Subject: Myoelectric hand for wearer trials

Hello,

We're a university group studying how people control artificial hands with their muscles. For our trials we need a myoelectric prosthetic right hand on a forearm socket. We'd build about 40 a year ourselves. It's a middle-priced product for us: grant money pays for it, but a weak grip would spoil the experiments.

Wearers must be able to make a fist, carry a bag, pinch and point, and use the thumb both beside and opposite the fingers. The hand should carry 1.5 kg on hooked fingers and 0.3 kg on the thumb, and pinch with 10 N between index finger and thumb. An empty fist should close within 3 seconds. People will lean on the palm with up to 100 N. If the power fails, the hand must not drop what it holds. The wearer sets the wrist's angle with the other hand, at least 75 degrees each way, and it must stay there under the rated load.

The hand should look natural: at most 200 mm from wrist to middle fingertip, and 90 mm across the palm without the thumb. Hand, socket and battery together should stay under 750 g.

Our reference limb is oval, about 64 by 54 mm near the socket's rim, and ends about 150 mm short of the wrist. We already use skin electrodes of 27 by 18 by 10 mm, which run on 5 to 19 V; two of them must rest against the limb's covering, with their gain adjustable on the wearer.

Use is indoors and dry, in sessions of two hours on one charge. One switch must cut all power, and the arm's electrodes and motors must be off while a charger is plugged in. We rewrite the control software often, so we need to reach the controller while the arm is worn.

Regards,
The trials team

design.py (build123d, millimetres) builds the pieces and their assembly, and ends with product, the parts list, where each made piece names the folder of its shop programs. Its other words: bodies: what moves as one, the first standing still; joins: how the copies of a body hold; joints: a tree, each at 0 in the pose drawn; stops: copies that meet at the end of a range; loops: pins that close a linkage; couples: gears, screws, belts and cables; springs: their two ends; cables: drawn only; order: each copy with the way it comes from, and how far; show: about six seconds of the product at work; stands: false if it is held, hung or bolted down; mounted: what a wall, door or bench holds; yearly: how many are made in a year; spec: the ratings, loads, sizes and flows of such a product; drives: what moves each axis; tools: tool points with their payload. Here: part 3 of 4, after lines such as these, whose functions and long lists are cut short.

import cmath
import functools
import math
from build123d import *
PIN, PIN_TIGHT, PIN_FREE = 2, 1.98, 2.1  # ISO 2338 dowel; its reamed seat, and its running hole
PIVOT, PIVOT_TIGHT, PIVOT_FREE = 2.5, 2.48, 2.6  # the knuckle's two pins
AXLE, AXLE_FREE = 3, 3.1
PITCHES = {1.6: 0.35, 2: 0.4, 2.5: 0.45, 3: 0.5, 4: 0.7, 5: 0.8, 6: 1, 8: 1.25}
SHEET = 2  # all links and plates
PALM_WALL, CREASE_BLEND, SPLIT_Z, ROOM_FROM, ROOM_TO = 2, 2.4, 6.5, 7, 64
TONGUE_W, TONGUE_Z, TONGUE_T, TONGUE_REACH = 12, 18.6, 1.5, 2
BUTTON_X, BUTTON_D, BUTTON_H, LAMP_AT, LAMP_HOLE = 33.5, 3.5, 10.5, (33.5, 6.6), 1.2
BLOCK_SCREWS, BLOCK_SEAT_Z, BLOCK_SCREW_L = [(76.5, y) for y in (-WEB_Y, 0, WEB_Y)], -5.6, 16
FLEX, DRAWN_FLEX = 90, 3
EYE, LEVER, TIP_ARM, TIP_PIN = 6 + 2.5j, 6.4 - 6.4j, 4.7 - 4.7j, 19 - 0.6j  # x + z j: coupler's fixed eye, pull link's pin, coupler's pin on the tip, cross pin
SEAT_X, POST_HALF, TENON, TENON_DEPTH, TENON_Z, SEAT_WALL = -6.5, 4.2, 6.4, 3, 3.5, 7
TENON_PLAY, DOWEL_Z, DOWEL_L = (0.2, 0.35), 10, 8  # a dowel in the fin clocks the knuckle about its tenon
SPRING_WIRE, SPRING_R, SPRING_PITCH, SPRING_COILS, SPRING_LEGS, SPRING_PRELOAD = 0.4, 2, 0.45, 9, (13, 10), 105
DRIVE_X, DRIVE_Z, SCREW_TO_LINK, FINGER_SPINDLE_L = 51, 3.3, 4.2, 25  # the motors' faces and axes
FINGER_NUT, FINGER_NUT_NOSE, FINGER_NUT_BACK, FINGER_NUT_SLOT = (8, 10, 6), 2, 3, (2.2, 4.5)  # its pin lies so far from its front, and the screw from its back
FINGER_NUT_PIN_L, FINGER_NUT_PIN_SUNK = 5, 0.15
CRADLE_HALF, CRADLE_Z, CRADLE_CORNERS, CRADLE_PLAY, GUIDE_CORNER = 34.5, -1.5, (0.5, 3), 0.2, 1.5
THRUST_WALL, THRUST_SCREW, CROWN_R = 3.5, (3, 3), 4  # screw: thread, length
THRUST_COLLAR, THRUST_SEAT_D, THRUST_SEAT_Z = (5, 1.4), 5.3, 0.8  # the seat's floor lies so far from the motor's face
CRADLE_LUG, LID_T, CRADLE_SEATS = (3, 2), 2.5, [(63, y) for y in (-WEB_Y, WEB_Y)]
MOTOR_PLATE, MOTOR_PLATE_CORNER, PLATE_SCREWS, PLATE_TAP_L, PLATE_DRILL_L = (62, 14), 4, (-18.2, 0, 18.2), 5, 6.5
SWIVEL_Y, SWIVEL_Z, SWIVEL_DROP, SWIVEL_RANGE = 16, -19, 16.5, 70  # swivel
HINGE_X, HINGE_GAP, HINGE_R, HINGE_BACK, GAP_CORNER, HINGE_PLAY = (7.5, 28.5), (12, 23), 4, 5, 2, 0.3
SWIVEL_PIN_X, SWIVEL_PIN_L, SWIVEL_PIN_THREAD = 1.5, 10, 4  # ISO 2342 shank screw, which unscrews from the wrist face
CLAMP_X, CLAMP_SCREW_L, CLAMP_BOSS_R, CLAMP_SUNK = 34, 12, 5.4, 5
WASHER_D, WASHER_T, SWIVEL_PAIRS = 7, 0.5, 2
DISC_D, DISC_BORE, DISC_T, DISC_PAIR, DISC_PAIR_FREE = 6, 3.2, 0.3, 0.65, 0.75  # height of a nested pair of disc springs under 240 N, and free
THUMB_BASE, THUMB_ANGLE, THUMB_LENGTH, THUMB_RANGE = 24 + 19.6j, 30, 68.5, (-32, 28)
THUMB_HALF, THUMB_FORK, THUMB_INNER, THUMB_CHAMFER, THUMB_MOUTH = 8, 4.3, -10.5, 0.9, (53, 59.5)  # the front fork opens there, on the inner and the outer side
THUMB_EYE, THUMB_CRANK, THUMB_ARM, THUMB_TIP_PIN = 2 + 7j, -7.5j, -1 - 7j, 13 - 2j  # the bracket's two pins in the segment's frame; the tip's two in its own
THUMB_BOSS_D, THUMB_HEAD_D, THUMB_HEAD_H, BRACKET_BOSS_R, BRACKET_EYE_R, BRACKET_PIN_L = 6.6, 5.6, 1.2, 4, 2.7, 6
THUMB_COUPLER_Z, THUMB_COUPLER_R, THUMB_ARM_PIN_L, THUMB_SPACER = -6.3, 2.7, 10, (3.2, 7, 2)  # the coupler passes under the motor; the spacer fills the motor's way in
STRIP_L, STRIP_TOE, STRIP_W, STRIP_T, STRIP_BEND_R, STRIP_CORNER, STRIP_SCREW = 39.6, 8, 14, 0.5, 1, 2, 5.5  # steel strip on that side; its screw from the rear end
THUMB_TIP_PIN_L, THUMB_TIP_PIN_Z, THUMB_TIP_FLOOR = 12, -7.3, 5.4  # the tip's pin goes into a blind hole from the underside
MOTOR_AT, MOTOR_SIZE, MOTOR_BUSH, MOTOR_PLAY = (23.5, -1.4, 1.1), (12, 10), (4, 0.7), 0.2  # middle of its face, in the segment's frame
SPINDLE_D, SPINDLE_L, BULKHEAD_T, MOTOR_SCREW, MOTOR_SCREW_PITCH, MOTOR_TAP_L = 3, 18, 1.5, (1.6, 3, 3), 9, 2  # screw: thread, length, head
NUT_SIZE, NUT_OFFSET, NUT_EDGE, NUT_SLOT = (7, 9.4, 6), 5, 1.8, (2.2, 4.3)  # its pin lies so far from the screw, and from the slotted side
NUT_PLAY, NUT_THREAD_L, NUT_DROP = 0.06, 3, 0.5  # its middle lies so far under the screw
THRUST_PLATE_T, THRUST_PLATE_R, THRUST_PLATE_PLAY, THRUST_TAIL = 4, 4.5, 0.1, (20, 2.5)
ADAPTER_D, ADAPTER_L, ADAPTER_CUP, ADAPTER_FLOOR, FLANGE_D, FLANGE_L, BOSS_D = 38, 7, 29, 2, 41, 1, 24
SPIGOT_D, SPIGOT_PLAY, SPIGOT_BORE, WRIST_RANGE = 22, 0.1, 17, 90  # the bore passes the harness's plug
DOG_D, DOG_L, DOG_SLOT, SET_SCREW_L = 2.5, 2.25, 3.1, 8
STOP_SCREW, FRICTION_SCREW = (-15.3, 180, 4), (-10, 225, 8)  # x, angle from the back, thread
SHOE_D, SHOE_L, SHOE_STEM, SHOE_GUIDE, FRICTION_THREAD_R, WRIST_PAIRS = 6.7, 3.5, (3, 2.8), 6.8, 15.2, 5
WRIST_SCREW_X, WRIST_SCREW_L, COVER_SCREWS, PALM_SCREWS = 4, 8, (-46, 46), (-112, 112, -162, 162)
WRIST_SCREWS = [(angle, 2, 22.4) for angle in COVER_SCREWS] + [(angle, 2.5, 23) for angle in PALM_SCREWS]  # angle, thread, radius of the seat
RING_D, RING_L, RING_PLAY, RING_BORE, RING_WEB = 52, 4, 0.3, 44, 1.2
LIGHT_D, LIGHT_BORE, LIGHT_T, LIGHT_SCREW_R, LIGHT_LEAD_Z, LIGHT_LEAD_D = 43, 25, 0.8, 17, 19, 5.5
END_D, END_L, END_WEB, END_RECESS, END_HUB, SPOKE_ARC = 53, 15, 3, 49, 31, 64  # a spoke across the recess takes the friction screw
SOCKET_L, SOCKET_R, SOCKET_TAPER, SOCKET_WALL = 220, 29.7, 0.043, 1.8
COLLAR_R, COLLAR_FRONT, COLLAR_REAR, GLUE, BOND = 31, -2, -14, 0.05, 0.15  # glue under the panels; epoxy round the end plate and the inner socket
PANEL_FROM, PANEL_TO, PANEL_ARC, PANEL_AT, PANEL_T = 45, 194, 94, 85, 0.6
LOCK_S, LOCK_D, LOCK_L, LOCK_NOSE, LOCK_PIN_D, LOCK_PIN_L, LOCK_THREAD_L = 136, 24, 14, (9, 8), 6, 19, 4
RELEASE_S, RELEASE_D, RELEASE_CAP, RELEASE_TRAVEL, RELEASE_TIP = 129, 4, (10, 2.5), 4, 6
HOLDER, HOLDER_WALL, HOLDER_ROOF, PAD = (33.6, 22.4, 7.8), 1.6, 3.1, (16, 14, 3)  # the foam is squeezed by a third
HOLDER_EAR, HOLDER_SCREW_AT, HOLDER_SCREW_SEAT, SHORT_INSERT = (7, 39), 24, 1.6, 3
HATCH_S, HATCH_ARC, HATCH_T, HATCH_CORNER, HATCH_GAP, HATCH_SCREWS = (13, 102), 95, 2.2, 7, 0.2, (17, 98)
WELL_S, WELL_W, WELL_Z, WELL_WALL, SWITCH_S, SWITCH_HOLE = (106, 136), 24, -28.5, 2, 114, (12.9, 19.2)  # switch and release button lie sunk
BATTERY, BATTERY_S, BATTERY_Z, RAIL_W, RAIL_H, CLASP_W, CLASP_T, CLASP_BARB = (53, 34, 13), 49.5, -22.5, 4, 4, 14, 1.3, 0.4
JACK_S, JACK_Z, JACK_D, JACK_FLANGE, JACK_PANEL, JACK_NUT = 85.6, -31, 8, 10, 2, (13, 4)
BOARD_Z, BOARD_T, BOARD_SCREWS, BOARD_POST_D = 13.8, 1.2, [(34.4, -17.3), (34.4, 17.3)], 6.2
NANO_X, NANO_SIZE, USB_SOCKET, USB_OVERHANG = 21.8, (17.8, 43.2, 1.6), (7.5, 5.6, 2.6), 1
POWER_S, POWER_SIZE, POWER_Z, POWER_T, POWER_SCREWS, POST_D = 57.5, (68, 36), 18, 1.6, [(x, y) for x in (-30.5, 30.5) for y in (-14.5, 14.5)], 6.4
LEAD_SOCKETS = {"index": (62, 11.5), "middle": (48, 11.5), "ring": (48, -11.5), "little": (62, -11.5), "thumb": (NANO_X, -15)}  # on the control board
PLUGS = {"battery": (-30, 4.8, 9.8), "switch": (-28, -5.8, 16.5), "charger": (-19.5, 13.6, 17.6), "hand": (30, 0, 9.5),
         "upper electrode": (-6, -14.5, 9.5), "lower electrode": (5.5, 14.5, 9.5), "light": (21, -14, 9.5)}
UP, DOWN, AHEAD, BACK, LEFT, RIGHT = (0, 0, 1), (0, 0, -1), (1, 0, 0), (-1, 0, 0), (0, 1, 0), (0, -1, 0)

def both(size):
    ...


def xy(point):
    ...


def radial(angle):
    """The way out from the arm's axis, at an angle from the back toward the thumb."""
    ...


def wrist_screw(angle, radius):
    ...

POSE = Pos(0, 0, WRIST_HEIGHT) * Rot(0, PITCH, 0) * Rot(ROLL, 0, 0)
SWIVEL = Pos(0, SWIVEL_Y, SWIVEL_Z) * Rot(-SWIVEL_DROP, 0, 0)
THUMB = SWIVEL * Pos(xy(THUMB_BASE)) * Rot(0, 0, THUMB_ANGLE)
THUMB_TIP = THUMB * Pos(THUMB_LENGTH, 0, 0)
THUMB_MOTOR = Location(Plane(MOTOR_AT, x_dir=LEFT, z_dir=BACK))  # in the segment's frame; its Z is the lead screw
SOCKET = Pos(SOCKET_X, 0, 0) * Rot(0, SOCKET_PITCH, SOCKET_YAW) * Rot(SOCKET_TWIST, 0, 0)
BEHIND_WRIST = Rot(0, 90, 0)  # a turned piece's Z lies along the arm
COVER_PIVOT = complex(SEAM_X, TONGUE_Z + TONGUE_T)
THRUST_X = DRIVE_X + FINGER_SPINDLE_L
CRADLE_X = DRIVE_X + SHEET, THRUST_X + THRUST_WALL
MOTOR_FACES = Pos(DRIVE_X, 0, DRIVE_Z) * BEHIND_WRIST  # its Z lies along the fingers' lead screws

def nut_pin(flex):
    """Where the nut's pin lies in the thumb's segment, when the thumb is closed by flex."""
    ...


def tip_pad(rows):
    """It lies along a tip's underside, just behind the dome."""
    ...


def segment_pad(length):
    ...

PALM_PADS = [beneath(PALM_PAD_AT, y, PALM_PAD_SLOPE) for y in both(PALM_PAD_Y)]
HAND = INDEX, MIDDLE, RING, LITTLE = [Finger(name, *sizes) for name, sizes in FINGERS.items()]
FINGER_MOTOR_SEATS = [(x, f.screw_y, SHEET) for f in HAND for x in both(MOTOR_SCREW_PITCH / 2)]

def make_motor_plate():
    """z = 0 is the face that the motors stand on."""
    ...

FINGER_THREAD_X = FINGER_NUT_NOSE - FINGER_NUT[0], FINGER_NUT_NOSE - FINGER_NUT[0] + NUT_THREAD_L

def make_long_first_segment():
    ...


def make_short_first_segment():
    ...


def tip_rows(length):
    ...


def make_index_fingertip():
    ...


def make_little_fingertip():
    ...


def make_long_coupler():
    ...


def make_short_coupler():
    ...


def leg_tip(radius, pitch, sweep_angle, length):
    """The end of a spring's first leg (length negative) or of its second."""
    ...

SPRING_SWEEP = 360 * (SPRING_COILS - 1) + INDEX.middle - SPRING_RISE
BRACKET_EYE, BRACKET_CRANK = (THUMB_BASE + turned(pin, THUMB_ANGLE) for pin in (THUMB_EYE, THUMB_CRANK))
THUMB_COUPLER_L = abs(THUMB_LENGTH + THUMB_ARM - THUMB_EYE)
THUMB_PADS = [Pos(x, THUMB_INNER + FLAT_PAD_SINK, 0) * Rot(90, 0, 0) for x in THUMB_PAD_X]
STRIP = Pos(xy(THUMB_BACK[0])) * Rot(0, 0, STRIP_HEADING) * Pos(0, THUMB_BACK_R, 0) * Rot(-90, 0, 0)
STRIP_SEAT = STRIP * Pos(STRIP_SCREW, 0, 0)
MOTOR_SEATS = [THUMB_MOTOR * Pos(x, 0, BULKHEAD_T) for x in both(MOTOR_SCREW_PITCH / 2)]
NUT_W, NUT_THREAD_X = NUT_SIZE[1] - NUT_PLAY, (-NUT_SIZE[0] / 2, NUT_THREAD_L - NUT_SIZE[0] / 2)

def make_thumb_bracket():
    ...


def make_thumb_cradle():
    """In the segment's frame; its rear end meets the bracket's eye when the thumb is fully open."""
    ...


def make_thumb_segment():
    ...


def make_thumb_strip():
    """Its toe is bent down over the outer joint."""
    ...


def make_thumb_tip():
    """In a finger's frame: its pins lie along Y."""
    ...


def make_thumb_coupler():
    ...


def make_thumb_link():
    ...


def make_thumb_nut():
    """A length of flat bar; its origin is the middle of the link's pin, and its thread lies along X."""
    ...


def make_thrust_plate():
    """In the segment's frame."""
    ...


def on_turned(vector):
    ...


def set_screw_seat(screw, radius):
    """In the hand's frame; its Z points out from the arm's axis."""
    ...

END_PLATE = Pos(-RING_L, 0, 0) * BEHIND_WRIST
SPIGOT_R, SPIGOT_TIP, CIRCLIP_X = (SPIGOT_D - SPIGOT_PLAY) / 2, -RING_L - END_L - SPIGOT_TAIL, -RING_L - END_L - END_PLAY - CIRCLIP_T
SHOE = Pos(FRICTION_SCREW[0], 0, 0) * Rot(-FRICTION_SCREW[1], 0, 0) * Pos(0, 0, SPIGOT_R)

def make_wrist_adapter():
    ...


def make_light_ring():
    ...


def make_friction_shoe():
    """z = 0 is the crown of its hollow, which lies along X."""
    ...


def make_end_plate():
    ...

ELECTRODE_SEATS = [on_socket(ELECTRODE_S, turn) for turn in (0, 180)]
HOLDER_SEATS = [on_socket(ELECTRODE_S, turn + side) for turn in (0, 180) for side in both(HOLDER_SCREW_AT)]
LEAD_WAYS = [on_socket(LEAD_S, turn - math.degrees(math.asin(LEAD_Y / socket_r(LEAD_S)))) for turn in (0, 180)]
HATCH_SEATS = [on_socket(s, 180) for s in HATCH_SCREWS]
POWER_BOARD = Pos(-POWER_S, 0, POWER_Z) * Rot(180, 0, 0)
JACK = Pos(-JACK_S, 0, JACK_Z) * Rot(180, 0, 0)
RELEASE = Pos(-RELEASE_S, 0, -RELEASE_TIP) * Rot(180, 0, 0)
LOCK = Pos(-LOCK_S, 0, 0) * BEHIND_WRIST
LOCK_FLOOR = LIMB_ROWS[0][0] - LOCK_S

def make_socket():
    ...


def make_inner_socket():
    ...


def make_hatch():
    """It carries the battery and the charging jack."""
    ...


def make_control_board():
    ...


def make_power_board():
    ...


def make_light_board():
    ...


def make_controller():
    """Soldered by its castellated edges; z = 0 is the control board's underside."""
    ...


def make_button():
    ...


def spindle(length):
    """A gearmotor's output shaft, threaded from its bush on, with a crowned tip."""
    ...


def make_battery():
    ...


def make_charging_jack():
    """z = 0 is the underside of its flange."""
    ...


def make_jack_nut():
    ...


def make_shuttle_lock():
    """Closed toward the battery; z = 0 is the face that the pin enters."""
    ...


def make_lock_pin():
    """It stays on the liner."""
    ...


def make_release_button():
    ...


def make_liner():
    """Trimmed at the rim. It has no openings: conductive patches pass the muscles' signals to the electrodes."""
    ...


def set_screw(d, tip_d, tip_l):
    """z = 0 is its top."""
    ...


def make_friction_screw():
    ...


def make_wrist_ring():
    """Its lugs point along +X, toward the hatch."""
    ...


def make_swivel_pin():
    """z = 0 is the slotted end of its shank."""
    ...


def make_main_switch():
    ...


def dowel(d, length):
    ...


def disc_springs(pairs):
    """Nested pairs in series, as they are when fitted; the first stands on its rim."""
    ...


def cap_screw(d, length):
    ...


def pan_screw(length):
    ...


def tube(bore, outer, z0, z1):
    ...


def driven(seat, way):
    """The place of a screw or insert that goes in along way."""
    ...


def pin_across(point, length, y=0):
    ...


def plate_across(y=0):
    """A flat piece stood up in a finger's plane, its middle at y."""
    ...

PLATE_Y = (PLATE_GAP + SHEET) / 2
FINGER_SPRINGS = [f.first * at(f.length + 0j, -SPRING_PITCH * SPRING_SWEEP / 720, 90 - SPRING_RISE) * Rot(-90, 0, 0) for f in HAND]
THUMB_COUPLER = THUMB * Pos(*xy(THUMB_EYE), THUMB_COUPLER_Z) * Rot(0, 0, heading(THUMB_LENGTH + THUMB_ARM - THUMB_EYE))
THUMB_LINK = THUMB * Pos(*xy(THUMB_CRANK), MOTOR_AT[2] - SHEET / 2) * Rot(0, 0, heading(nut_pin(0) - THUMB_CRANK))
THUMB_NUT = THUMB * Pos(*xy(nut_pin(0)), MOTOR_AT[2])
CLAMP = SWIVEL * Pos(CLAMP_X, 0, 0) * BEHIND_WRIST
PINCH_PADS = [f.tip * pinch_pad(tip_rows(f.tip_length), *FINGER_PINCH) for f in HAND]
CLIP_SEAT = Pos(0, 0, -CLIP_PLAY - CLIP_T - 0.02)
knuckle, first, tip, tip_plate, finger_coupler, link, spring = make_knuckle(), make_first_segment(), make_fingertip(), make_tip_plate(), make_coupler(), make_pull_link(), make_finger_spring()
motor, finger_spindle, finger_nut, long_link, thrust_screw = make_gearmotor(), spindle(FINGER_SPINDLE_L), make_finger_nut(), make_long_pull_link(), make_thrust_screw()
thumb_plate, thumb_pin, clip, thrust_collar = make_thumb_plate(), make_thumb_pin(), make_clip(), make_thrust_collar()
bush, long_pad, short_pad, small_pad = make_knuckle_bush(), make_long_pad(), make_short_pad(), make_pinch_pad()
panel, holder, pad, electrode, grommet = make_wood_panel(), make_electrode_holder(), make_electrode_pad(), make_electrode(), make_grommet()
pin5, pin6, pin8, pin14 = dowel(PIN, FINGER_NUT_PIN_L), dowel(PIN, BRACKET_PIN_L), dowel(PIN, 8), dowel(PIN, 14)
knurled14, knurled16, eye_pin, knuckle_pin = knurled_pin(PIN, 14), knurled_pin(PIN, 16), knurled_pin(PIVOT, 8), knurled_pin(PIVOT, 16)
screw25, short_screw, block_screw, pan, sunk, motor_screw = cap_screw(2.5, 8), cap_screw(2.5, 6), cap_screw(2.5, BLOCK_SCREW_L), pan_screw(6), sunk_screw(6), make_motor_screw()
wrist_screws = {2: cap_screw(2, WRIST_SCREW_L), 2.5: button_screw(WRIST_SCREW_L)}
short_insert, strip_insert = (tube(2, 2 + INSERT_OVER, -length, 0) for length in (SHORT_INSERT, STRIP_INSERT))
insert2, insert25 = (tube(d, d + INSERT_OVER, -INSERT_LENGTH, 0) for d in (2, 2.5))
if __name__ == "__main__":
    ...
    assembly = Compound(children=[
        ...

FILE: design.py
        *[POSE * f.knuckle * pin_across(0j, 2 * POST_HALF) * bush for f in HAND],  # Knuckle bush
        *[POSE * f.first * first for f in (INDEX, RING)],  # First segment
        POSE * MIDDLE.first * make_long_first_segment(),  # Long first segment-1
        POSE * LITTLE.first * make_short_first_segment(),  # Short first segment-1
        POSE * INDEX.tip * make_index_fingertip(),  # Index fingertip-1
        *[POSE * f.tip * tip for f in (MIDDLE, RING)],  # Fingertip
        POSE * LITTLE.tip * make_little_fingertip(),  # Little fingertip-1
        *[POSE * f.tip * plate_across(y) * tip_plate for f in HAND for y in both(PLATE_Y)],  # Tip plate
        *[POSE * f.coupler * plate_across() * finger_coupler for f in (INDEX, RING)],  # Coupler
        POSE * MIDDLE.coupler * plate_across() * make_long_coupler(),  # Long coupler-1
        POSE * LITTLE.coupler * plate_across() * make_short_coupler(),  # Short coupler-1
        *[POSE * f.link * plate_across() * link for f in (INDEX, LITTLE)],  # Pull link
        *[POSE * f.link * plate_across() * long_link for f in (MIDDLE, RING)],  # Long pull link
        *[POSE * place * spring for place in FINGER_SPRINGS],  # Finger spring
        *[POSE * f.first * pin_across(0j, 16) * knuckle_pin for f in HAND],  # Knuckle pin
        *[POSE * f.first * pin_across(f.length + 0j, 16) * knurled16 for f in HAND],  # Middle pin
        *[POSE * f.first * pin_across(LEVER, 14) * knurled14 for f in HAND],  # Lever pin
        *[POSE * f.tip * pin_across(TIP_PIN, 14) * pin14 for f in HAND],  # Tip pin
        *[POSE * f.knuckle * pin_across(EYE, 8) * eye_pin for f in HAND],  # Eye pin
        *[POSE * f.knuckle * Pos(SEAT_X - DOWEL_L / 2, 0, DOWEL_Z) * BEHIND_WRIST * pin8 for f in HAND],  # Knuckle dowel
        *[POSE * f.tip * pin_across(TIP_ARM, 8) * pin8 for f in HAND],  # Arm pin
        *[POSE * f.first * segment_pad(f.length) * short_pad for f in HAND],  # Short pad
        *[POSE * place * short_pad for place in PALM_PADS],  # Short pad
        *[POSE * f.tip * tip_pad(tip_rows(f.tip_length)) * long_pad for f in HAND],  # Long pad
        *[POSE * THUMB * place * long_pad for place in THUMB_PADS],  # Long pad
        *[POSE * place * small_pad for place in PINCH_PADS],  # Pinch pad
        POSE * MOTOR_FACES * make_motor_plate(),  # Motor plate-1
        *[POSE * f.motor * motor for f in HAND],  # Finger motor
        *[POSE * f.motor * finger_spindle for f in HAND],  # Finger spindle
        *[POSE * MOTOR_FACES * Pos(seat) * motor_screw for seat in FINGER_MOTOR_SEATS],  # Finger motor screw
        *[POSE * f.nut * finger_nut for f in HAND],  # Finger nut
        *[POSE * f.nut * Pos(0, FINGER_NUT[1] - FINGER_NUT_BACK - FINGER_NUT_PIN_SUNK, 0) * Rot(90, 0, 0) * pin5 for f in HAND],  # Finger nut pin
        *[POSE * f.motor * Pos(0, 0, FINGER_SPINDLE_L + THRUST_SCREW[1]) * thrust_screw for f in HAND],  # Thrust screw
        POSE * SWIVEL * make_thumb_bracket(),  # Thumb bracket-1
        POSE * SWIVEL * Pos(SWIVEL_PIN_X, 0, 0) * BEHIND_WRIST * make_swivel_pin(),  # Swivel pin-1
        POSE * CLAMP * tube(3.2, WASHER_D, 0, WASHER_T),  # Swivel washer-1
        POSE * CLAMP * Pos(0, 0, WASHER_T) * disc_springs(SWIVEL_PAIRS),  # Disc springs-1
        POSE * CLAMP * Pos(0, 0, WASHER_T + SWIVEL_PAIRS * DISC_PAIR) * cap_screw(3, CLAMP_SCREW_L),  # Swivel screw-1
        POSE * THUMB * make_thumb_segment(),  # Thumb segment-1
        POSE * THUMB * STRIP * make_thumb_strip(),  # Thumb strip-1
        POSE * THUMB * STRIP_SEAT * strip_insert,  # Strip insert-1
        POSE * THUMB * STRIP_SEAT * Pos(0, 0, STRIP_T) * pan_screw(3),  # Strip screw-1
        POSE * THUMB_TIP * Rot(-90, 0, 0) * make_thumb_tip(),  # Thumb tip-1
        *[POSE * THUMB_TIP * Pos(0, 0, z - SHEET / 2) * thumb_plate for z in both(PLATE_Y)],  # Thumb plate
        POSE * THUMB_COUPLER * make_thumb_coupler(),  # Thumb coupler-1
        POSE * THUMB * make_thumb_cradle(),  # Thumb cradle-1
        POSE * THUMB * THUMB_MOTOR * motor,  # Thumb motor-1
        POSE * THUMB * THUMB_MOTOR * spindle(SPINDLE_L),  # Thumb spindle-1
        *[POSE * face * Pos(0, 0, THRUST_SEAT_Z) * thrust_collar for face in (*(f.motor for f in HAND), THUMB * THUMB_MOTOR)],  # Thrust collar
        POSE * THUMB * Pos(0, 0, THRUST_PLATE_PLAY) * make_thrust_plate(),  # Thrust plate-1
        *[POSE * THUMB * seat * motor_screw for seat in MOTOR_SEATS],  # Motor screw
        POSE * THUMB_NUT * make_thumb_nut(),  # Thumb nut-1
        POSE * THUMB_NUT * Pos(0, 0, -NUT_DROP - BRACKET_PIN_L / 2) * pin6,  # Nut pin-1
        POSE * THUMB_LINK * make_thumb_link(),  # Thumb link-1
        POSE * THUMB_TIP * Pos(0, 0, THUMB_FORK) * tube(*THUMB_SPACER[:2], 0, THUMB_SPACER[2]),  # Thumb spacer-1
        *[POSE * frame * Pos(0, 0, THUMB_HALF) * thumb_pin for frame in (THUMB, THUMB_TIP)],  # Thumb pin
        *[POSE * frame * Pos(0, 0, -THUMB_HALF) * CLIP_SEAT * clip for frame in (THUMB, THUMB_TIP)],  # Clip
        *[POSE * SWIVEL * Pos(*xy(point), z) * pin6 for point, z in ((BRACKET_EYE, THUMB_COUPLER_Z), (BRACKET_CRANK, -BRACKET_PIN_L / 2))],  # Bracket pin
        POSE * THUMB_TIP * Pos(*xy(THUMB_ARM), THUMB_COUPLER_Z) * dowel(PIN, THUMB_ARM_PIN_L),  # Thumb arm pin-1
        POSE * THUMB_TIP * Pos(*xy(THUMB_TIP_PIN), THUMB_TIP_PIN_Z) * dowel(PIN, THUMB_TIP_PIN_L),  # Thumb tip pin-1
        POSE * Pos(0, 0, BOARD_Z) * make_control_board(),  # Control board-1
        POSE * Pos(NANO_X, 0, BOARD_Z) * make_controller(),  # Controller module-1
        POSE * Pos(BUTTON_X, 0, BOARD_Z + BOARD_T) * make_button(),  # Grip button-1
        POSE * BEHIND_WRIST * make_wrist_adapter(),  # Wrist adapter-1
        POSE * END_PLATE * make_light_ring(),  # Light ring-1
        POSE * END_PLATE * Pos(0, 0, RING_WEB) * make_light_board(),  # Light board-1
        POSE * END_PLATE * make_end_plate(),  # End plate-1
        POSE * set_screw_seat(STOP_SCREW, SPIGOT_D / 2 + 0.2 - DOG_L + SET_SCREW_L) * set_screw(STOP_SCREW[2], DOG_D, DOG_L),  # Wrist stop screw-1
        POSE * Pos(CIRCLIP_X, 0, 0) * BEHIND_WRIST * make_wrist_ring(),  # Wrist ring-1
        POSE * SHOE * make_friction_shoe(),  # Friction shoe-1
        POSE * SHOE * Pos(0, 0, SHOE_L) * disc_springs(WRIST_PAIRS),  # Wrist disc springs-1
        POSE * SHOE * Pos(0, 0, SHOE_L + WRIST_PAIRS * DISC_PAIR + SET_SCREW_L) * make_friction_screw(),  # Wrist friction screw-1
        POSE * SOCKET * make_socket(),  # Socket-1
        POSE * SOCKET * make_inner_socket(),  # Inner socket-1
        POSE * SOCKET * make_liner(),  # Liner-1
        POSE * SOCKET * LOCK * make_shuttle_lock(),  # Shuttle lock-1
        POSE * SOCKET * LOCK * make_lock_pin(),  # Lock pin-1
        POSE * SOCKET * RELEASE * make_release_button(),  # Release button-1
        POSE * SOCKET * make_hatch(),  # Hatch-1
        *[POSE * SOCKET * Rot(turn, 0, 0) * panel for turn in both(PANEL_AT)],  # Wood panel
        *[POSE * SOCKET * seat * holder for seat in ELECTRODE_SEATS],  # Electrode holder
        *[POSE * SOCKET * seat * electrode for seat in ELECTRODE_SEATS],  # Electrode
        *[POSE * SOCKET * seat * Pos(0, 0, HOLDER[2] - HOLDER_ROOF - PAD[2]) * pad for seat in ELECTRODE_SEATS],  # Electrode pad
        *[POSE * SOCKET * place * grommet for place in LEAD_WAYS],  # Grommet
        POSE * SOCKET * POWER_BOARD * make_power_board(),  # Power board-1
        POSE * SOCKET * Pos(-BATTERY_S, 0, BATTERY_Z) * make_battery(),  # Battery-1
        POSE * SOCKET * JACK * make_charging_jack(),  # Charging jack-1
        POSE * SOCKET * JACK * Pos(0, 0, -JACK_PANEL - JACK_NUT[1]) * Rot(0, 0, 90) * make_jack_nut(),  # Jack nut-1
        POSE * SOCKET * Pos(-SWITCH_S, 0, WELL_Z) * Rot(180, 0, 90) * make_main_switch(),  # Main switch-1

        *[POSE * driven(*wrist_screw(angle, radius)) * wrist_screws[d] for angle, d, radius in WRIST_SCREWS if angle in COVER_SCREWS],  # Wrist screw
        *[POSE * driven(*wrist_screw(angle, radius)) * wrist_screws[d] for angle, d, radius in WRIST_SCREWS if angle in PALM_SCREWS],  # Palm screw
        *[POSE * f.knuckle * driven((SEAT_X - SEAT_WALL, 0, TENON_Z), AHEAD) * screw25 for f in HAND],  # Knuckle screw
        *[POSE * f.knuckle * driven((SEAT_X - TENON_DEPTH, 0, TENON_Z), AHEAD) * insert25 for f in HAND],  # Knuckle insert
        *[POSE * driven((x, y, BLOCK_SEAT_Z), UP) * block_screw for x, y in BLOCK_SCREWS],  # Block screw
        *[POSE * driven((x, y, SPLIT_Z), UP) * insert25 for x, y in BLOCK_SCREWS],  # Block insert
        *[POSE * Pos(x, y, SPLIT_Z + LID_T) * screw25 for x, y in CRADLE_SEATS],  # Cradle screw
        *[POSE * driven((DRIVE_X, y, DRIVE_Z), AHEAD) * short_screw for y in PLATE_SCREWS],  # Plate screw
        *[POSE * Pos(x, y, BOARD_Z + BOARD_T) * cap_screw(2, 5) for x, y in BOARD_SCREWS],  # Control board screw
        *[POSE * Pos(x, y, BOARD_Z) * insert2 for x, y in BOARD_SCREWS],  # Board insert
        *[POSE * SOCKET * POWER_BOARD * Pos(x, y, 0) * insert2 for x, y in POWER_SCREWS],  # Board insert
        *[POSE * SOCKET * POWER_BOARD * Pos(x, y, POWER_T) * pan for x, y in POWER_SCREWS],  # Board screw
        *[POSE * END_PLATE * Pos(0, y, RING_WEB + LIGHT_T) * pan for y in both(LIGHT_SCREW_R)],  # Board screw
        *[POSE * SOCKET * seat * Pos(0, 0, HOLDER_SCREW_SEAT) * pan for seat in HOLDER_SEATS],  # Holder screw
        *[POSE * SOCKET * seat * Pos(0, 0, -SOCKET_WALL - BOND) * short_insert for seat in HOLDER_SEATS],  # Holder insert
        *[POSE * SOCKET * seat * Pos(0, 0, -0.1) * sunk for seat in HATCH_SEATS],  # Hatch screw
        *[POSE * SOCKET * seat * Pos(0, 0, -HATCH_T) * insert25 for seat in HATCH_SEATS],  # Hatch insert
    ])


# ---------------------------------------------------------------- product
def point(frame, *where):
    return list((POSE * frame * Pos(*where)).position)


def way(frame, direction):
    return list(Vector(point(frame, direction)) - Vector(point(frame, 0, 0, 0)))


def copies(name, count):
    return [f"{name}-{k}" for k in range(1, count + 1)]


def made(material, finish, *names, **words):
    return {name: {"folder": name.lower().replace(" ", "_"), "material": material, "finish": finish, **words} for name in names}


def bought(article, *names, **words):
    return {name: {"bought": article, **words} for name in names}


def knurled(d, length, *names):
    return bought(f"knurled pin {d} x {length}, hardened, straight knurl at one end", *names, finish=STEEL, material="stainless steel 420", grams=round(d * d * length * 0.0062, 2))


def put(names, frame, direction, travel):
    return {"put": [names] if isinstance(names, str) else names, "from": way(frame, direction), "travel": travel}


def thread(male, d, pitch, a, b):
    return {"male": male, "d": d, "pitch": pitch, "from": list(a), "to": list(b)}


def drive(joint, by, forces, efficiency, lever, speed, spring=0):
    """What a screw's rated and peak force on its lever leave for the load, once a return spring is wound."""
    rated, peak = (round((force * lever * efficiency - spring) / 1000, 3) for force in forces)
    return {"joint": joint, "by": by, "rated": rated, "peak": peak, "speed": round(math.degrees(speed))}


def screw_forces(stall_torque, shunt):
    """A lead screw's rated and peak force: at the lowest current that its driver may limit to, and at the usual one."""
    torques = [stall_torque * (trip / shunt - FREE_AMPS) / (STALL_AMPS - FREE_AMPS) for trip in TRIP_VOLTS]
    return [torque * SCREW_EFFICIENCY * math.tau / PITCHES[SPINDLE_D] for torque in torques]


def screw_speed(rpm):
    return rpm / 60 * PITCHES[SPINDLE_D]


def gearmotor(digit, ratio, rpm, length):
    article = (f"N20 gear motor {MOTOR_VOLTS} V {STALL_AMPS} A, {ratio}:1, {rpm} rpm, with M3 x {length} lead screw with crowned tip, "
               "Hall encoder and six-core lead")
    return {**bought(article, f"{digit} motor", finish="nickel", material="steel DC01", grams=10, threads=[
                thread(False, MOTOR_SCREW[0], PITCHES[MOTOR_SCREW[0]], (x, 0, 0), (x, 0, -MOTOR_TAP_L)) for x in both(MOTOR_SCREW_PITCH / 2)]),
            **bought(article, f"{digit} spindle", finish=STEEL, material="stainless steel 303", grams=round(length * 0.055, 1), threads=[
                thread(True, SPINDLE_D, PITCHES[SPINDLE_D], (0, 0, MOTOR_BUSH[1]), (0, 0, length))])}


def via(frame, *points, body="hand"):
    return [(body, Vector(point(frame, p))) for p in points]


def cable(d, finish, *stretches):
    """It heads at each point halfway between the chords to its neighbours."""
    owners, points = zip(*(p for stretch in stretches for p in stretch))
    chords = [(b - a).normalized() for a, b in zip(points, points[1:])]
    heads = [(a + b).normalized() for a, b in zip(chords[:1] + chords, chords + chords[-1:])]
    return {"d": d, "finish": finish, "through": [[body, list(p), list(h)] for body, p, h in zip(owners, points, heads)]}


def in_arm(frame, *points):
    return via(SOCKET * frame, *points, body="frame")


def into_plug(name, dx=0, dy=0):
    x, y, height = PLUGS[name]
    return in_arm(POWER_BOARD, (x + dx, y + dy, POWER_T + height), (x + dx, y + dy, POWER_T + 3))


def into_socket(name):
    x, y = LEAD_SOCKETS[name]
    return via(PALM, *((x, y + math.copysign(out, y), BOARD_Z + BOARD_T + 0.9) for out in (6.2, 3)))


PALM = ARM = Location()
MATTE, STEEL = "#232426 paint", "stainless steel"
SHUTTLE_LOCK = "shuttle lock for a forearm socket, closed housing, with ratchet pin M6"
FIRSTS = ["First segment-1", "Long first segment-1", "First segment-2", "Short first segment-1"]
TIPS = ["Index fingertip-1", "Fingertip-1", "Fingertip-2", "Little fingertip-1"]
COUPLERS = ["Coupler-1", "Long coupler-1", "Coupler-2", "Short coupler-1"]
LINKS = ["Pull link-1", "Long pull link-1", "Long pull link-2", "Pull link-2"]
# All five gearmotors have the high-power winding. A shunt at each driver limits the current, and with it the grip; the greased screws lock themselves.
MOTOR_VOLTS, STALL_AMPS, FREE_AMPS, TRIP_VOLTS = 6, 1.6, 0.1, (0.16, 0.2)
# The index finger has to pinch; the other three get less current, which keeps five stalled motors under the fuse's 3 A.
FINGER_RATIO, FINGER_RPM, FINGER_STALL, INDEX_SHUNT, FINGER_SHUNT = 50, 590, 84, 0.16, 0.24  # stall torque in N mm, shunts in ohms
THUMB_RATIO, THUMB_RPM, THUMB_STALL, THUMB_SHUNT = 75, 410, 127, 0.24
SCREW_EFFICIENCY, FINGER_EFFICIENCY, THUMB_EFFICIENCY = 0.25, 0.8, 0.75  # of the thread and its tip; of a nut's guide and the links
FINGER_RETURN = 7.4  # N mm that a finger's spring takes when shut
HOOK_X, PINCH = 34, 10  # where a handle lies in the crook of the fingers; N at each tip where it meets the thumb

pieces = {
    **made("PETG", MATTE, "Palm", "Back cover", "Knuckle block", "Knuckle", "First segment", "Long first segment", "Short first segment",
           "Fingertip", "Index fingertip", "Little fingertip", "Thumb segment", "Thumb tip"),
    **made("PETG", "black plastic", "Inner socket"),
    **made("PETG", "#2c2e2e gloss paint", "Socket", "Hatch"),
    **made("PETG", "#c9a37a plastic", "Electrode holder"),
    **made("stainless steel 304", STEEL, "Tip plate", "Coupler", "Long coupler", "Short coupler", "Pull link", "Long pull link",
           "Thumb plate", "Thumb coupler", "Thumb link", "Thumb strip"),
    **made("stainless steel 420", STEEL, "Thrust plate"),
    **made("stainless steel 303", STEEL, "Thumb cradle"),
    **made("stainless spring steel 301", STEEL, "Finger spring", flexible=True),
    **made("brass C360", "nickel", "Thumb pin"),
    **made("phosphor bronze", "bronze", "Knuckle bush"),
    **made("rubber NBR", "black rubber", "Long pad", "Short pad", "Pinch pad"),
    **made("brass C360", "brass", "Friction shoe"),
    **made("brass C360", "brass", "Thumb nut", threads=[thread(False, SPINDLE_D, PITCHES[SPINDLE_D], *((x, NUT_OFFSET, 0) for x in NUT_THREAD_X))]),
    **made("brass C360", "brass", "Finger nut", threads=[thread(False, SPINDLE_D, PITCHES[SPINDLE_D], *((x, 0, 0) for x in FINGER_THREAD_X))]),
    **made("brass C360", "brass", "Thrust collar", threads=[thread(False, SPINDLE_D, PITCHES[SPINDLE_D], (0, 0, 0), (0, 0, THRUST_COLLAR[1]))]),
    **made("aluminium 6061-T6", "aluminium", "Motor plate"),
    **made("aluminium 6061-T6", "anodised aluminium", "Actuator cradle", threads=[
        *(thread(False, THRUST_SCREW[0], PITCHES[THRUST_SCREW[0]], (CRADLE_X[1], f.screw_y, DRIVE_Z), (THRUST_X, f.screw_y, DRIVE_Z)) for f in HAND),
        *(thread(False, 2.5, PITCHES[2.5], (CRADLE_X[0], y, DRIVE_Z), (CRADLE_X[0] + PLATE_TAP_L, y, DRIVE_Z)) for y in PLATE_SCREWS),
        *(thread(False, 2.5, PITCHES[2.5], (x, y, SPLIT_Z), (x, y, CRADLE_Z)) for x, y in CRADLE_SEATS)]),
    **made("aluminium 6061-T6", "aluminium", "Thumb bracket", threads=[thread(False, 3, PITCHES[3], (a, 0, 0), (b, 0, 0)) for a, b in zip(HINGE_X, HINGE_GAP)]),
    **made("aluminium 6061-T6", "anodised aluminium", "Wrist adapter", threads=[
        thread(False, d, PITCHES[d], *(on_turned(wrist_screw(angle, across_it / 2)[0]) for across_it in (ADAPTER_D, ADAPTER_CUP))) for angle, d, _ in WRIST_SCREWS]),
    **made("aluminium 6061-T6", "aluminium", "End plate", threads=[
        *(thread(False, 2, PITCHES[2], (0, y, 0), (0, y, -END_WEB)) for y in both(LIGHT_SCREW_R)),
        *(thread(False, screw[2], PITCHES[screw[2]], *((END_PLATE.inverse() * set_screw_seat(screw, r)).position for r in radii))
          for screw, radii in ((STOP_SCREW, (END_HUB / 2, SPIGOT_D / 2)), (FRICTION_SCREW, (END_D / 2, FRICTION_THREAD_R))))]),
    **made("acrylic", "#3a46ff plastic", "Light ring"),
    **made("oak", "oak", "Wood panel"),
    **made("foam", "black foam", "Electrode pad"),
    **made("FR4", "green", "Control board", "Power board", "Light board"),
    **gearmotor("Finger", FINGER_RATIO, FINGER_RPM, FINGER_SPINDLE_L), **gearmotor("Thumb", THUMB_RATIO, THUMB_RPM, SPINDLE_L),
    **bought("ISO 7046 countersunk screw M1.6 x 3, cross recess", "Motor screw", "Finger motor screw", finish=STEEL, material="stainless steel 304", grams=0.06, threads=[
        thread(True, MOTOR_SCREW[0], PITCHES[MOTOR_SCREW[0]], (0, 0, (MOTOR_SCREW[0] - MOTOR_SCREW[2]) / 2), (0, 0, -MOTOR_SCREW[1]))]),
    **bought("nylon spacer 3.2 x 7 x 2", "Thumb spacer", finish="black plastic", material="PA6", grams=0.07),
    **bought("Arduino Nano Every microcontroller module 5 V, without headers", "Controller module", finish="blue plastic", material="FR4", grams=5),
    **bought("tactile push button 6 x 6 x 10.5, 12 V 50 mA", "Grip button", finish="black plastic", material="PA6", grams=0.4),
    **bought("myoelectric skin electrode sensor for a 7.4 V battery (supply 5 to 19 V), 27 x 18 x 10, adjustable gain", "Electrode", finish="#c9a37a plastic", material="ABS", grams=4.4),
    **bought("2S lithium polymer battery pack 7.4 V 1200 mAh, cased, 53 x 34 x 13, with balancing protection circuit, 10 k thermistor and keyed 3-way XH plug", "Battery",
             finish="black plastic", material="ABS", grams=50),
    **bought("DC charging jack 5.5 x 2.1, 24 V 3 A, M8 panel thread, with break contact", "Charging jack", finish="black plastic", material="PA6", grams=2,
             threads=[thread(True, JACK_D, 1, (0, 0, 0), (0, 0, -8))]),
    **bought("ISO4035 M8x1", "Jack nut"), **bought("SWITCH rocker", "Main switch"),
    # the lock's sprung shuttle lies undrawn inside it
    **bought(SHUTTLE_LOCK, "Shuttle lock", finish="black plastic", material="PA6-GF30", grams=14, threads=[
        thread(False, RELEASE_D, PITCHES[RELEASE_D], *((LOCK.inverse() * RELEASE * Pos(0, 0, z)).position for z in (LOCK_D / 2 - RELEASE_TIP, -1)))]),
    **bought(SHUTTLE_LOCK, "Lock pin", finish=STEEL, material="stainless steel 316", grams=5, threads=[
        thread(True, LOCK_PIN_D, PITCHES[LOCK_PIN_D], (0, 0, -LOCK_FLOOR - LOCK_THREAD_L), (0, 0, 0))]),
    **bought("release button of a shuttle lock, M4 stem", "Release button", finish="black plastic", material="acetal (POM)", grams=1, threads=[
        thread(True, RELEASE_D, PITCHES[RELEASE_D], (0, 0, 0), (0, 0, 8))]),
    **bought("silicone locking liner for a forearm, 1.5 thick, with conductive myoelectric patches and M6 end cap", "Liner",
             finish="light grey silicone", material="silicone", grams=25, threads=[
        thread(False, LOCK_PIN_D, PITCHES[LOCK_PIN_D], *((LOCK * Pos(0, 0, -LOCK_FLOOR - z)).position for z in (0, LOCK_THREAD_L + 0.6)))]),
    **bought("ISO 4028 set screw M4 x 8, dog point, with locking patch", "Wrist stop screw", finish=STEEL, material="stainless steel 304", grams=0.5, threads=[
        thread(True, STOP_SCREW[2], PITCHES[STOP_SCREW[2]], (0, 0, 0), (0, 0, DOG_L - SET_SCREW_L))]),
    **bought("ISO4026 M8x8", "Wrist friction screw"), **bought("ISO4026 M3x3", "Thrust screw"),
    **bought("DIN 471 retaining ring 22 x 1.2", "Wrist ring", finish=STEEL, material="stainless spring steel 301", grams=1.5),
    **bought("ISO 2342 slotted headless screw with shank M3 x 10, with locking patch", "Swivel pin", finish=STEEL, material="stainless steel 303", grams=0.5, threads=[
        thread(True, AXLE, PITCHES[AXLE], (0, 0, SWIVEL_PIN_L - SWIVEL_PIN_THREAD), (0, 0, SWIVEL_PIN_L))]),
    **bought("slit rubber grommet for a 6 mm hole and a 1.5 mm lead", "Grommet", finish="black rubber", material="rubber EPDM", grams=0.2),
    **knurled(PIVOT, 16, "Knuckle pin"), **knurled(PIVOT, 8, "Eye pin"), **knurled(PIN, 16, "Middle pin"), **knurled(PIN, 14, "Lever pin"),
    **bought("ISO2338 2x14", "Tip pin"), **bought("ISO2338 2x12", "Thumb tip pin"), **bought("ISO2338 2x10", "Thumb arm pin"), **bought("ISO2338 2x8", "Arm pin", "Knuckle dowel"),
    **bought("ISO2338 2x6", "Bracket pin", "Nut pin"), **bought("ISO2338 2x5", "Finger nut pin"),
    **bought("ISO7089 M3", "Swivel washer"), **bought("DIN6799 2.3", "Clip"),
    **{name: {"bought": f"disc springs 6 x 3.2 x 0.3, {pairs} nested pairs in series, {pairs * DISC_PAIR_FREE:g} high when free, 240 N at {pairs * DISC_PAIR:g}",
              "finish": STEEL, "material": "stainless spring steel 301", "grams": pairs / 10} for name, pairs in (("Disc springs", SWIVEL_PAIRS), ("Wrist disc springs", WRIST_PAIRS))},
    # all screws but the swivel's and the thrust screws have a nylon locking patch, which their names leave out
    **bought("ISO4762 M3x12", "Swivel screw"), **bought("ISO7380 M2.5x8", "Palm screw"), **bought("ISO4762 M2.5x16", "Block screw"),
    **bought("ISO4762 M2x5", "Control board screw"), **bought("ISO4762 M2x8", "Wrist screw", finish=STEEL, material="stainless steel 304"),
    **bought("ISO7045 M2x6", "Board screw", "Holder screw"), **bought("ISO7045 M2x3", "Strip screw", finish=STEEL, material="stainless steel 304"),
    **bought("ISO4762 M2.5x8", "Knuckle screw", "Cradle screw"), **bought("ISO4762 M2.5x6", "Plate screw"), **bought("ISO10642 M2.5x6", "Hatch screw"),
    **bought("INSERT M2x4", "Board insert"), **bought("INSERT M2x3", "Holder insert"), **bought("INSERT M2x2.5", "Strip insert"),
    **bought("INSERT M2.5x4", "Knuckle insert", "Block insert", "Hatch insert"),
}

bodies = {"frame": ["Socket-1"],
          "hand": ["Palm-1", "Back cover-1", "Knuckle block-1", "Actuator cradle-1", "Wrist adapter-1", "Control board-1", "Controller module-1", "Grip button-1",
                   "Motor plate-1", "Swivel washer-1", "Short pad-5", "Short pad-6", "Wrist ring-1",
                   *(copy for count, names in {2: ("Wrist screw", "Cradle screw", "Control board screw", "Board insert"),
                                               3: ("Block screw", "Block insert", "Plate screw"), 8: ("Finger motor screw",),
                                               4: ("Finger motor", "Thrust screw", "Knuckle", "Knuckle bush", "Eye pin", "Knuckle dowel", "Knuckle screw", "Knuckle insert", "Palm screw")}.items()
                     for name in names for copy in copies(name, count))]}
joints = [{"name": "wrist", "type": "hinge", "on": "frame", "moves": "hand", "at": point(PALM, -RING_L - END_L / 2, 0, 0), "axis": way(PALM, AHEAD),
           "range": list(both(WRIST_RANGE)), "holds_by": ["Friction shoe-1", "Wrist adapter-1"]}]
stops = [{"joint": "wrist", "at": angle, "between": ["Wrist adapter-1", "Wrist stop screw-1"]} for angle in both(WRIST_RANGE)]
joins, loops, springs, couples, drives, finger_steps = [], [], [], [], [], []
for k, (f, first_copy, tip_copy, coupler_copy, link_copy) in enumerate(zip(HAND, FIRSTS, TIPS, COUPLERS, LINKS), 1):
    name, axis, plates = f.name, way(PALM, LEFT), [f"Tip plate-{2 * k - 1}", f"Tip plate-{2 * k}"]
    bodies |= {f"{name} first": [first_copy, f"Knuckle pin-{k}", f"Middle pin-{k}", f"Lever pin-{k}", f"Short pad-{k}"],
               f"{name} tip": [tip_copy, *plates, f"Tip pin-{k}", f"Arm pin-{k}", f"Long pad-{k}", f"Pinch pad-{k}"],
               f"{name} coupler": [coupler_copy], f"{name} link": [link_copy], f"{name} nut": [f"Finger nut-{k}", f"Finger nut pin-{k}"],
               f"{name} spindle": [f"Finger spindle-{k}", f"Thrust collar-{k}"]}
    joins += [[f"{pin}-{k}", first_copy, "press"] for pin in ("Knuckle pin", "Middle pin", "Lever pin")]
    joins += [[f"{pin}-{k}", plate, "press"] for pin in ("Tip pin", "Arm pin") for plate in plates]
    joins += [[f"{piece}-{k}", f"Knuckle-{k}", "press"] for piece in ("Eye pin", "Knuckle bush", "Knuckle insert", "Knuckle dowel")]
    joins += [[f"Tip pin-{k}", tip_copy, "press"], [f"Finger nut pin-{k}", f"Finger nut-{k}", "press"], [f"Short pad-{k}", first_copy, "glue"]]
    joins += [[f"{pad}-{k}", tip_copy, "glue"] for pad in ("Long pad", "Pinch pad")]
    joints += [
        # in an empty fist the tips lie in the palm's hollow, which the ring finger just reaches at the end of its travel
        {"name": f"{name} knuckle", "type": "hinge", "on": "hand", "moves": f"{name} first", "at": point(f.knuckle, 0, 0, 0), "axis": axis, "range": [-DRAWN_FLEX, FLEX - DRAWN_FLEX]},
        {"name": f"{name} middle joint", "type": "hinge", "on": f"{name} first", "moves": f"{name} tip", "at": point(f.tip, 0, 0, 0), "axis": axis},
        {"name": f"{name} coupler eye", "type": "hinge", "on": "hand", "moves": f"{name} coupler", "at": point(f.coupler, 0, 0, 0), "axis": axis},
        {"name": f"{name} link eye", "type": "hinge", "on": f"{name} first", "moves": f"{name} link", "at": point(f.link, f.link_length, 0, 0), "axis": axis},
        {"name": f"{name} stroke", "type": "slide", "on": "hand", "moves": f"{name} nut", "at": point(f.nut, 0, 0, 0), "axis": way(PALM, BACK),
         "range": [f.stroke(DRAWN_FLEX, flex) for flex in (0, FLEX)]},
        {"name": f"{name} spindle", "type": "hinge", "on": "hand", "moves": f"{name} spindle", "at": point(f.motor, 0, 0, 0), "axis": way(PALM, AHEAD)}]
    couples.append({"follows": f"{name} spindle", "drive": f"{name} stroke", "ratio": 360 / PITCHES[SPINDLE_D], "between": [f"Finger spindle-{k}", f"Finger nut-{k}"]})
    stops.append({"joint": f"{name} knuckle", "at": -DRAWN_FLEX, "between": [first_copy, f"Knuckle-{k}"]})
    loops += [{"between": [f"{name} coupler", f"{name} tip"], "at": point(f.tip, TIP_ARM.real, 0, TIP_ARM.imag), "axis": axis},
              {"between": [f"{name} link", f"{name} nut"], "at": point(f.link, 0, 0, 0), "axis": axis}]
    springs.append({"copy": f"Finger spring-{k}", **{end: [f"{name} {body}", point(FINGER_SPRINGS[k - 1], leg_tip(SPRING_R, SPRING_PITCH, SPRING_SWEEP, leg))]
                                                    for end, body, leg in (("from", "first", -SPRING_LEGS[0]), ("to", "tip", SPRING_LEGS[1]))}})
    lever = f.stroke(DRAWN_FLEX - 0.5, DRAWN_FLEX + 0.5) / math.radians(1)  # as drawn; it grows toward mid-stroke
    drives.append(drive(f"{name} knuckle", [f"Finger motor-{k}", f"Finger spindle-{k}"], screw_forces(FINGER_STALL, INDEX_SHUNT if f is INDEX else FINGER_SHUNT), FINGER_EFFICIENCY, lever,
                        screw_speed(FINGER_RPM) / abs(LEVER), FINGER_RETURN))
    finger_steps += [
        {"group": f"{name} nut", "steps": [{"put": [f"Finger nut-{k}"]}, put(link_copy, PALM, AHEAD, 10), put(f"Finger nut pin-{k}", f.nut, LEFT, 10)]},
        {"group": f"{name} knuckle", "steps": [
            {"put": [f"Knuckle-{k}"]}, put(f"Knuckle insert-{k}", PALM, BACK, 10), put(f"Knuckle dowel-{k}", PALM, BACK, 10), put(f"Knuckle bush-{k}", PALM, RIGHT, 12),
            put(coupler_copy, f.coupler, AHEAD, 12), put(f"Eye pin-{k}", PALM, LEFT, 12)]},
        {"group": f"{name} finger", "steps": [
            {"put": [first_copy]}, put(f"@{name} knuckle", f.first, (-1, 0, 0.19), 55), put(f"Knuckle pin-{k}", PALM, LEFT, 20),
            put(plates, f.first, AHEAD, 15), put(f"Arm pin-{k}", PALM, LEFT, 15), put(f"Finger spring-{k}", f.first, AHEAD, 40), put(f"Middle pin-{k}", PALM, LEFT, 20),
            put(tip_copy, f.tip, AHEAD, 25), put(f"Tip pin-{k}", PALM, LEFT, 20),
            put(f"Short pad-{k}", f.first, DOWN, 8), put(f"Long pad-{k}", f.tip * tip_pad(tip_rows(f.tip_length)), UP, 8), put(f"Pinch pad-{k}", PINCH_PADS[k - 1], UP, 8)]}]

bodies |= {"thumb bracket": ["Thumb bracket-1", *copies("Bracket pin", 2), "Swivel pin-1", "Swivel screw-1", "Disc springs-1"],
           "thumb first": ["Thumb segment-1", "Thumb motor-1", *copies("Motor screw", 2), *copies("Thumb pin", 2), *copies("Clip", 2), "Long pad-5", "Long pad-6",
                           "Thumb spacer-1", "Thumb strip-1", "Strip insert-1", "Strip screw-1", "Thrust plate-1", "Thumb cradle-1"],
           "thumb tip": ["Thumb tip-1", *copies("Thumb plate", 2), "Thumb arm pin-1", "Thumb tip pin-1"], "thumb coupler": ["Thumb coupler-1"],
           "thumb spindle": ["Thumb spindle-1", "Thrust collar-5"], "thumb nut": ["Thumb nut-1", "Nut pin-1"], "thumb link": ["Thumb link-1"]}
thumb_axis = way(SWIVEL, DOWN)
joints += [
    {"name": "thumb swivel", "type": "hinge", "on": "hand", "moves": "thumb bracket", "at": point(SWIVEL, sum(HINGE_X) / 2, 0, 0), "axis": way(PALM, BACK),
     "range": [0, SWIVEL_RANGE], "holds_by": ["Thumb bracket-1", "Palm-1"]},
    {"name": "thumb base", "type": "hinge", "on": "thumb bracket", "moves": "thumb first", "at": point(THUMB, 0, 0, 0), "axis": thumb_axis, "range": list(THUMB_RANGE)},
    {"name": "thumb outer joint", "type": "hinge", "on": "thumb first", "moves": "thumb tip", "at": point(THUMB_TIP, 0, 0, 0), "axis": thumb_axis},
    {"name": "thumb coupler eye", "type": "hinge", "on": "thumb bracket", "moves": "thumb coupler", "at": point(THUMB_COUPLER, 0, 0, 1), "axis": thumb_axis},
    {"name": "thumb link eye", "type": "hinge", "on": "thumb bracket", "moves": "thumb link", "at": point(THUMB_LINK, 0, 0, SHEET / 2), "axis": thumb_axis},
    {"name": "thumb stroke", "type": "slide", "on": "thumb first", "moves": "thumb nut", "at": point(THUMB_NUT, 0, NUT_OFFSET, 0), "axis": way(THUMB, AHEAD),
     "range": [(nut_pin(flex) - nut_pin(0)).real for flex in THUMB_RANGE]},
    {"name": "thumb spindle", "type": "hinge", "on": "thumb first", "moves": "thumb spindle", "at": point(THUMB, MOTOR_AT), "axis": way(THUMB, BACK)}]
loops += [{"between": ["thumb coupler", "thumb tip"], "at": point(THUMB_COUPLER, THUMB_COUPLER_L, 0, SHEET / 2), "axis": thumb_axis},
          {"between": ["thumb link", "thumb nut"], "at": point(THUMB_NUT, 0, 0, 0), "axis": thumb_axis}]
stops += [{"joint": "thumb base", "at": THUMB_RANGE[0], "between": ["Thumb cradle-1", "Thumb bracket-1"]},
          *({"joint": "thumb swivel", "at": angle, "between": ["Thumb bracket-1", "Palm-1"]} for angle in (0, SWIVEL_RANGE))]
drives.append(drive("thumb base", ["Thumb motor-1", "Thumb spindle-1"], screw_forces(THUMB_STALL, THUMB_SHUNT), THUMB_EFFICIENCY, abs(THUMB_CRANK),
                    screw_speed(THUMB_RPM) / abs(THUMB_CRANK)))
couples.append({"follows": "thumb spindle", "drive": "thumb stroke", "ratio": 360 / PITCHES[SPINDLE_D], "between": ["Thumb spindle-1", "Thumb nut-1"]})

joins += [[pin, host, "press"] for host, pins in {
    "Inner socket-1": copies("Holder insert", 4),
    "Palm-1": copies("Board insert", 2),
    "Knuckle block-1": copies("Block insert", 3),
    "Thumb bracket-1": copies("Bracket pin", 2), "Thumb segment-1": ["Strip insert-1"], "Thumb nut-1": ["Nut pin-1"], "Thumb tip-1": ["Thumb tip pin-1"],
    **{plate: ["Thumb arm pin-1", "Thumb tip pin-1"] for plate in copies("Thumb plate", 2)},
    "Socket-1": [*copies("Board insert", 6)[2:], *copies("Hatch insert", 2)]}.items() for pin in pins]
joins += [[piece, host, "glue"] for host, glued in {
    "Socket-1": ["End plate-1", "Inner socket-1", *copies("Wood panel", 2)], "Inner socket-1": ["Shuttle lock-1"],
    "Palm-1": ["Short pad-5", "Short pad-6"], "Thumb segment-1": ["Thumb cradle-1", "Thumb strip-1", "Long pad-5", "Long pad-6"],
    "Electrode holder-1": ["Electrode pad-1"], "Electrode holder-2": ["Electrode pad-2"]}.items() for piece in glued]
joins += [[f"Clip-{k}", f"Thumb pin-{k}", "snap"] for k in (1, 2)] + [[piece, "Socket-1", "snap"] for piece in ("Main switch-1", *copies("Grommet", 2))]
joins += [["Swivel screw-1", "Thumb bracket-1", "glue"], *([screw, "Actuator cradle-1", "glue"] for screw in copies("Thrust screw", 4))]
# each collar is set so that it meets its seat within the gearbox's end play, and is bonded there with high-strength threadlocker
joins += [[collar, screw, "glue"] for collar, screw in zip(copies("Thrust collar", 5), [*copies("Finger spindle", 4), "Thumb spindle-1"])]
joins += [["Controller module-1", "Control board-1", "solder"], ["Grip button-1", "Control board-1", "solder"], ["Battery-1", "Hatch-1", "snap"], ["Wrist ring-1", "Wrist adapter-1", "snap"]]

order = [
    *finger_steps,
    {"group": "motors", "steps": [
        {"put": ["Motor plate-1"]}, *(put([f"Finger motor-{k}", f"Finger spindle-{k}"], PALM, BACK, 30) for k in range(1, 5)),
        put(copies("Finger motor screw", 8), PALM, AHEAD, 30), put(copies("Thrust collar", 4), PALM, AHEAD, 30)]},
    # the motors are run to draw their screws into the nuts; each thrust screw is turned in until its lead screw's collar is just free of its seat
    {"group": "actuators", "steps": [
        {"put": ["Actuator cradle-1"]}, *(put(f"@{f.name} nut", PALM, UP, 15) for f in HAND),
        put("@motors", PALM, BACK, 30), put(copies("Plate screw", 3), PALM, BACK, 40), put(copies("Thrust screw", 4), PALM, AHEAD, 30)]},
    # the fingers are pinned to their links on the bench, from the little finger on, and go into the palm with the actuators as one
    {"group": "fingers", "steps": [
        {"put": ["Knuckle block-1"]}, put(copies("Block insert", 3), PALM, DOWN, 10), put("@actuators", PALM, DOWN, 20), put(copies("Cradle screw", 2), PALM, UP, 25),
        *(step for k in (4, 3, 2, 1) for step in (
            put(f"@{HAND[k - 1].name} finger", PALM, AHEAD, 25), put(f"Knuckle screw-{k}", PALM, BACK, 70), put(f"Lever pin-{k}", PALM, LEFT, 16)))]},
    {"group": "thumb nut", "steps": [{"put": ["Thumb nut-1"]}, put("Thumb link-1", THUMB, RIGHT, 10), put("Nut pin-1", THUMB, UP, 10)]},
    {"group": "thumb root", "steps": [{"put": ["Thumb bracket-1"]}, put("Bracket pin-2", THUMB, UP, 12), put("@thumb nut", THUMB, UP, 12), put("Thrust plate-1", THUMB, UP, 12)]},

    # the motor is run to draw the nut into its guide, and the bracket with it into the fork; the cradle's slow epoxy sets once the base pin is in, with the screw's tip on the thrust plate
    {"group": "thumb", "steps": [
        {"put": ["Thumb segment-1"]}, put("Strip insert-1", THUMB * STRIP, UP, 10), put("Thumb cradle-1", THUMB, BACK, 35),
        put(["Thumb motor-1", "Thumb spindle-1"], THUMB, AHEAD, 75), put(copies("Motor screw", 2), THUMB, BACK, 35), put("Thrust collar-5", THUMB, BACK, 35),
        put("Thumb coupler-1", THUMB_COUPLER, BACK, 80), put("@thumb root", THUMB, BACK, 30), put("Bracket pin-1", THUMB, UP, 20),
        *(put(name, THUMB * STRIP, UP, 10) for name in ("Thumb strip-1", "Strip screw-1")),
        put(copies("Thumb plate", 2), THUMB, AHEAD, 25), put("Thumb spacer-1", THUMB, AHEAD, 25), put("Thumb arm pin-1", THUMB, UP, 20),
        put(copies("Thumb pin", 2), THUMB, UP, 22), put(copies("Clip", 2), THUMB, BACK, 10), put("Thumb tip-1", THUMB, AHEAD, 25), put("Thumb tip pin-1", THUMB, DOWN, 20),
        put(["Long pad-5", "Long pad-6"], THUMB, RIGHT, 8)]},
    {"group": "controller", "steps": [{"put": ["Control board-1"]}, put("Controller module-1", PALM, DOWN, 10), put("Grip button-1", PALM, UP, 10)]},
    {"group": "hand", "steps": [
        {"put": ["Palm-1"]}, put(copies("Board insert", 2), PALM, UP, 10), put(["Short pad-5", "Short pad-6"], PALM_PADS[0], UP, 8),
        put("@thumb", SWIVEL, (0, 1, -0.5), 30), put("Swivel pin-1", PALM, BACK, 30),
        *(put(name, PALM, AHEAD, 30) for name in ("Swivel washer-1", "Disc springs-1", "Swivel screw-1")),
        put("@fingers", PALM, UP, 35), put(copies("Block screw", 3), PALM, DOWN, 45),
        {"put": ["@controller"], "path": [way(PALM, (-2.6, 0, 0)), way(PALM, (0, 0, 30))]}, put(copies("Control board screw", 2), PALM, UP, 15),
        put("Wrist adapter-1", PALM, BACK, 20), *(put(f"Palm screw-{k}", PALM, radial(a), 14) for k, a in enumerate(PALM_SCREWS, 1))]},
    *({"group": f"holder {k}", "steps": [{"put": [f"Electrode holder-{k}"]}, put(f"Electrode pad-{k}", SOCKET * seat, DOWN, 15)]} for k, seat in enumerate(ELECTRODE_SEATS, 1)),
    {"group": "inner socket", "steps": [
        {"put": ["Inner socket-1"]}, *(put(f"Holder insert-{k}", SOCKET * seat, UP, 10) for k, seat in enumerate(HOLDER_SEATS, 1)),
        put(["Shuttle lock-1", "Lock pin-1"], SOCKET, AHEAD, 30)]},
    {"group": "hatch", "steps": [{"put": ["Hatch-1"]}, put("Charging jack-1", SOCKET, DOWN, 22), put("Jack nut-1", SOCKET, UP, 18), put("Battery-1", SOCKET, UP, 20)]},
    {"put": ["Socket-1"]}, put(copies("Board insert", 6)[2:], SOCKET, DOWN, 65), put(copies("Hatch insert", 2), SOCKET * HATCH_SEATS[0], UP, 12),
    put("Wood panel-1", SOCKET, LEFT, 20), put("Wood panel-2", SOCKET, RIGHT, 20),
    put("End plate-1", PALM, AHEAD, 20), put("Light ring-1", PALM, AHEAD, 10), put("Light board-1", PALM, AHEAD, 10), put(copies("Board screw", 6)[4:], PALM, AHEAD, 12),
    put("@inner socket", SOCKET, BACK, 120), put("Release button-1", SOCKET, DOWN, 35), put("Main switch-1", SOCKET, DOWN, 30),
    *(put(name, SOCKET * seat, UP, 15) for k, seat in enumerate(ELECTRODE_SEATS, 1) for name in (f"Electrode-{k}", f"@holder {k}")),
    *(put(f"{name}-{k}", SOCKET * seat, UP, 12) for name, seats in (("Holder screw", HOLDER_SEATS), ("Grommet", LEAD_WAYS)) for k, seat in enumerate(seats, 1)),
    put("Liner-1", SOCKET, BACK, 95), put("Power board-1", SOCKET, DOWN, 65), put(copies("Board screw", 4), SOCKET, DOWN, 65),
    # the wrist's ring goes in through the opening, over the harness, with cranked pliers
    put("@hand", PALM, AHEAD, 30), {"put": ["Wrist ring-1"], "path": [way(PALM, (-9, 0, 0)), way(SOCKET, (-9, 0, -9)), way(SOCKET, (0, 0, -46))]},
    put("Wrist stop screw-1", PALM, radial(STOP_SCREW[1]), 30), *(put(name, SHOE, UP, 30) for name in ("Friction shoe-1", "Wrist disc springs-1", "Wrist friction screw-1")),
    # every lead is plugged through the opening; hatch and cover close last, and open again with nothing else undone
    put("@hatch", SOCKET, DOWN, 35), put(copies("Hatch screw", 2), SOCKET * HATCH_SEATS[0], UP, 12),
    {"put": ["Back cover-1"], "turn": {"at": point(PALM, COVER_PIVOT.real, 0, COVER_PIVOT.imag), "axis": way(PALM, LEFT), "angle": 12.5},
     "path": [way(PALM, (-TONGUE_REACH - 0.2, 0, 0.5)), way(PALM, (-3, 0, 35))]},
    *(put(f"Wrist screw-{k}", PALM, radial(a), 14) for k, a in enumerate(COVER_SCREWS, 1))]
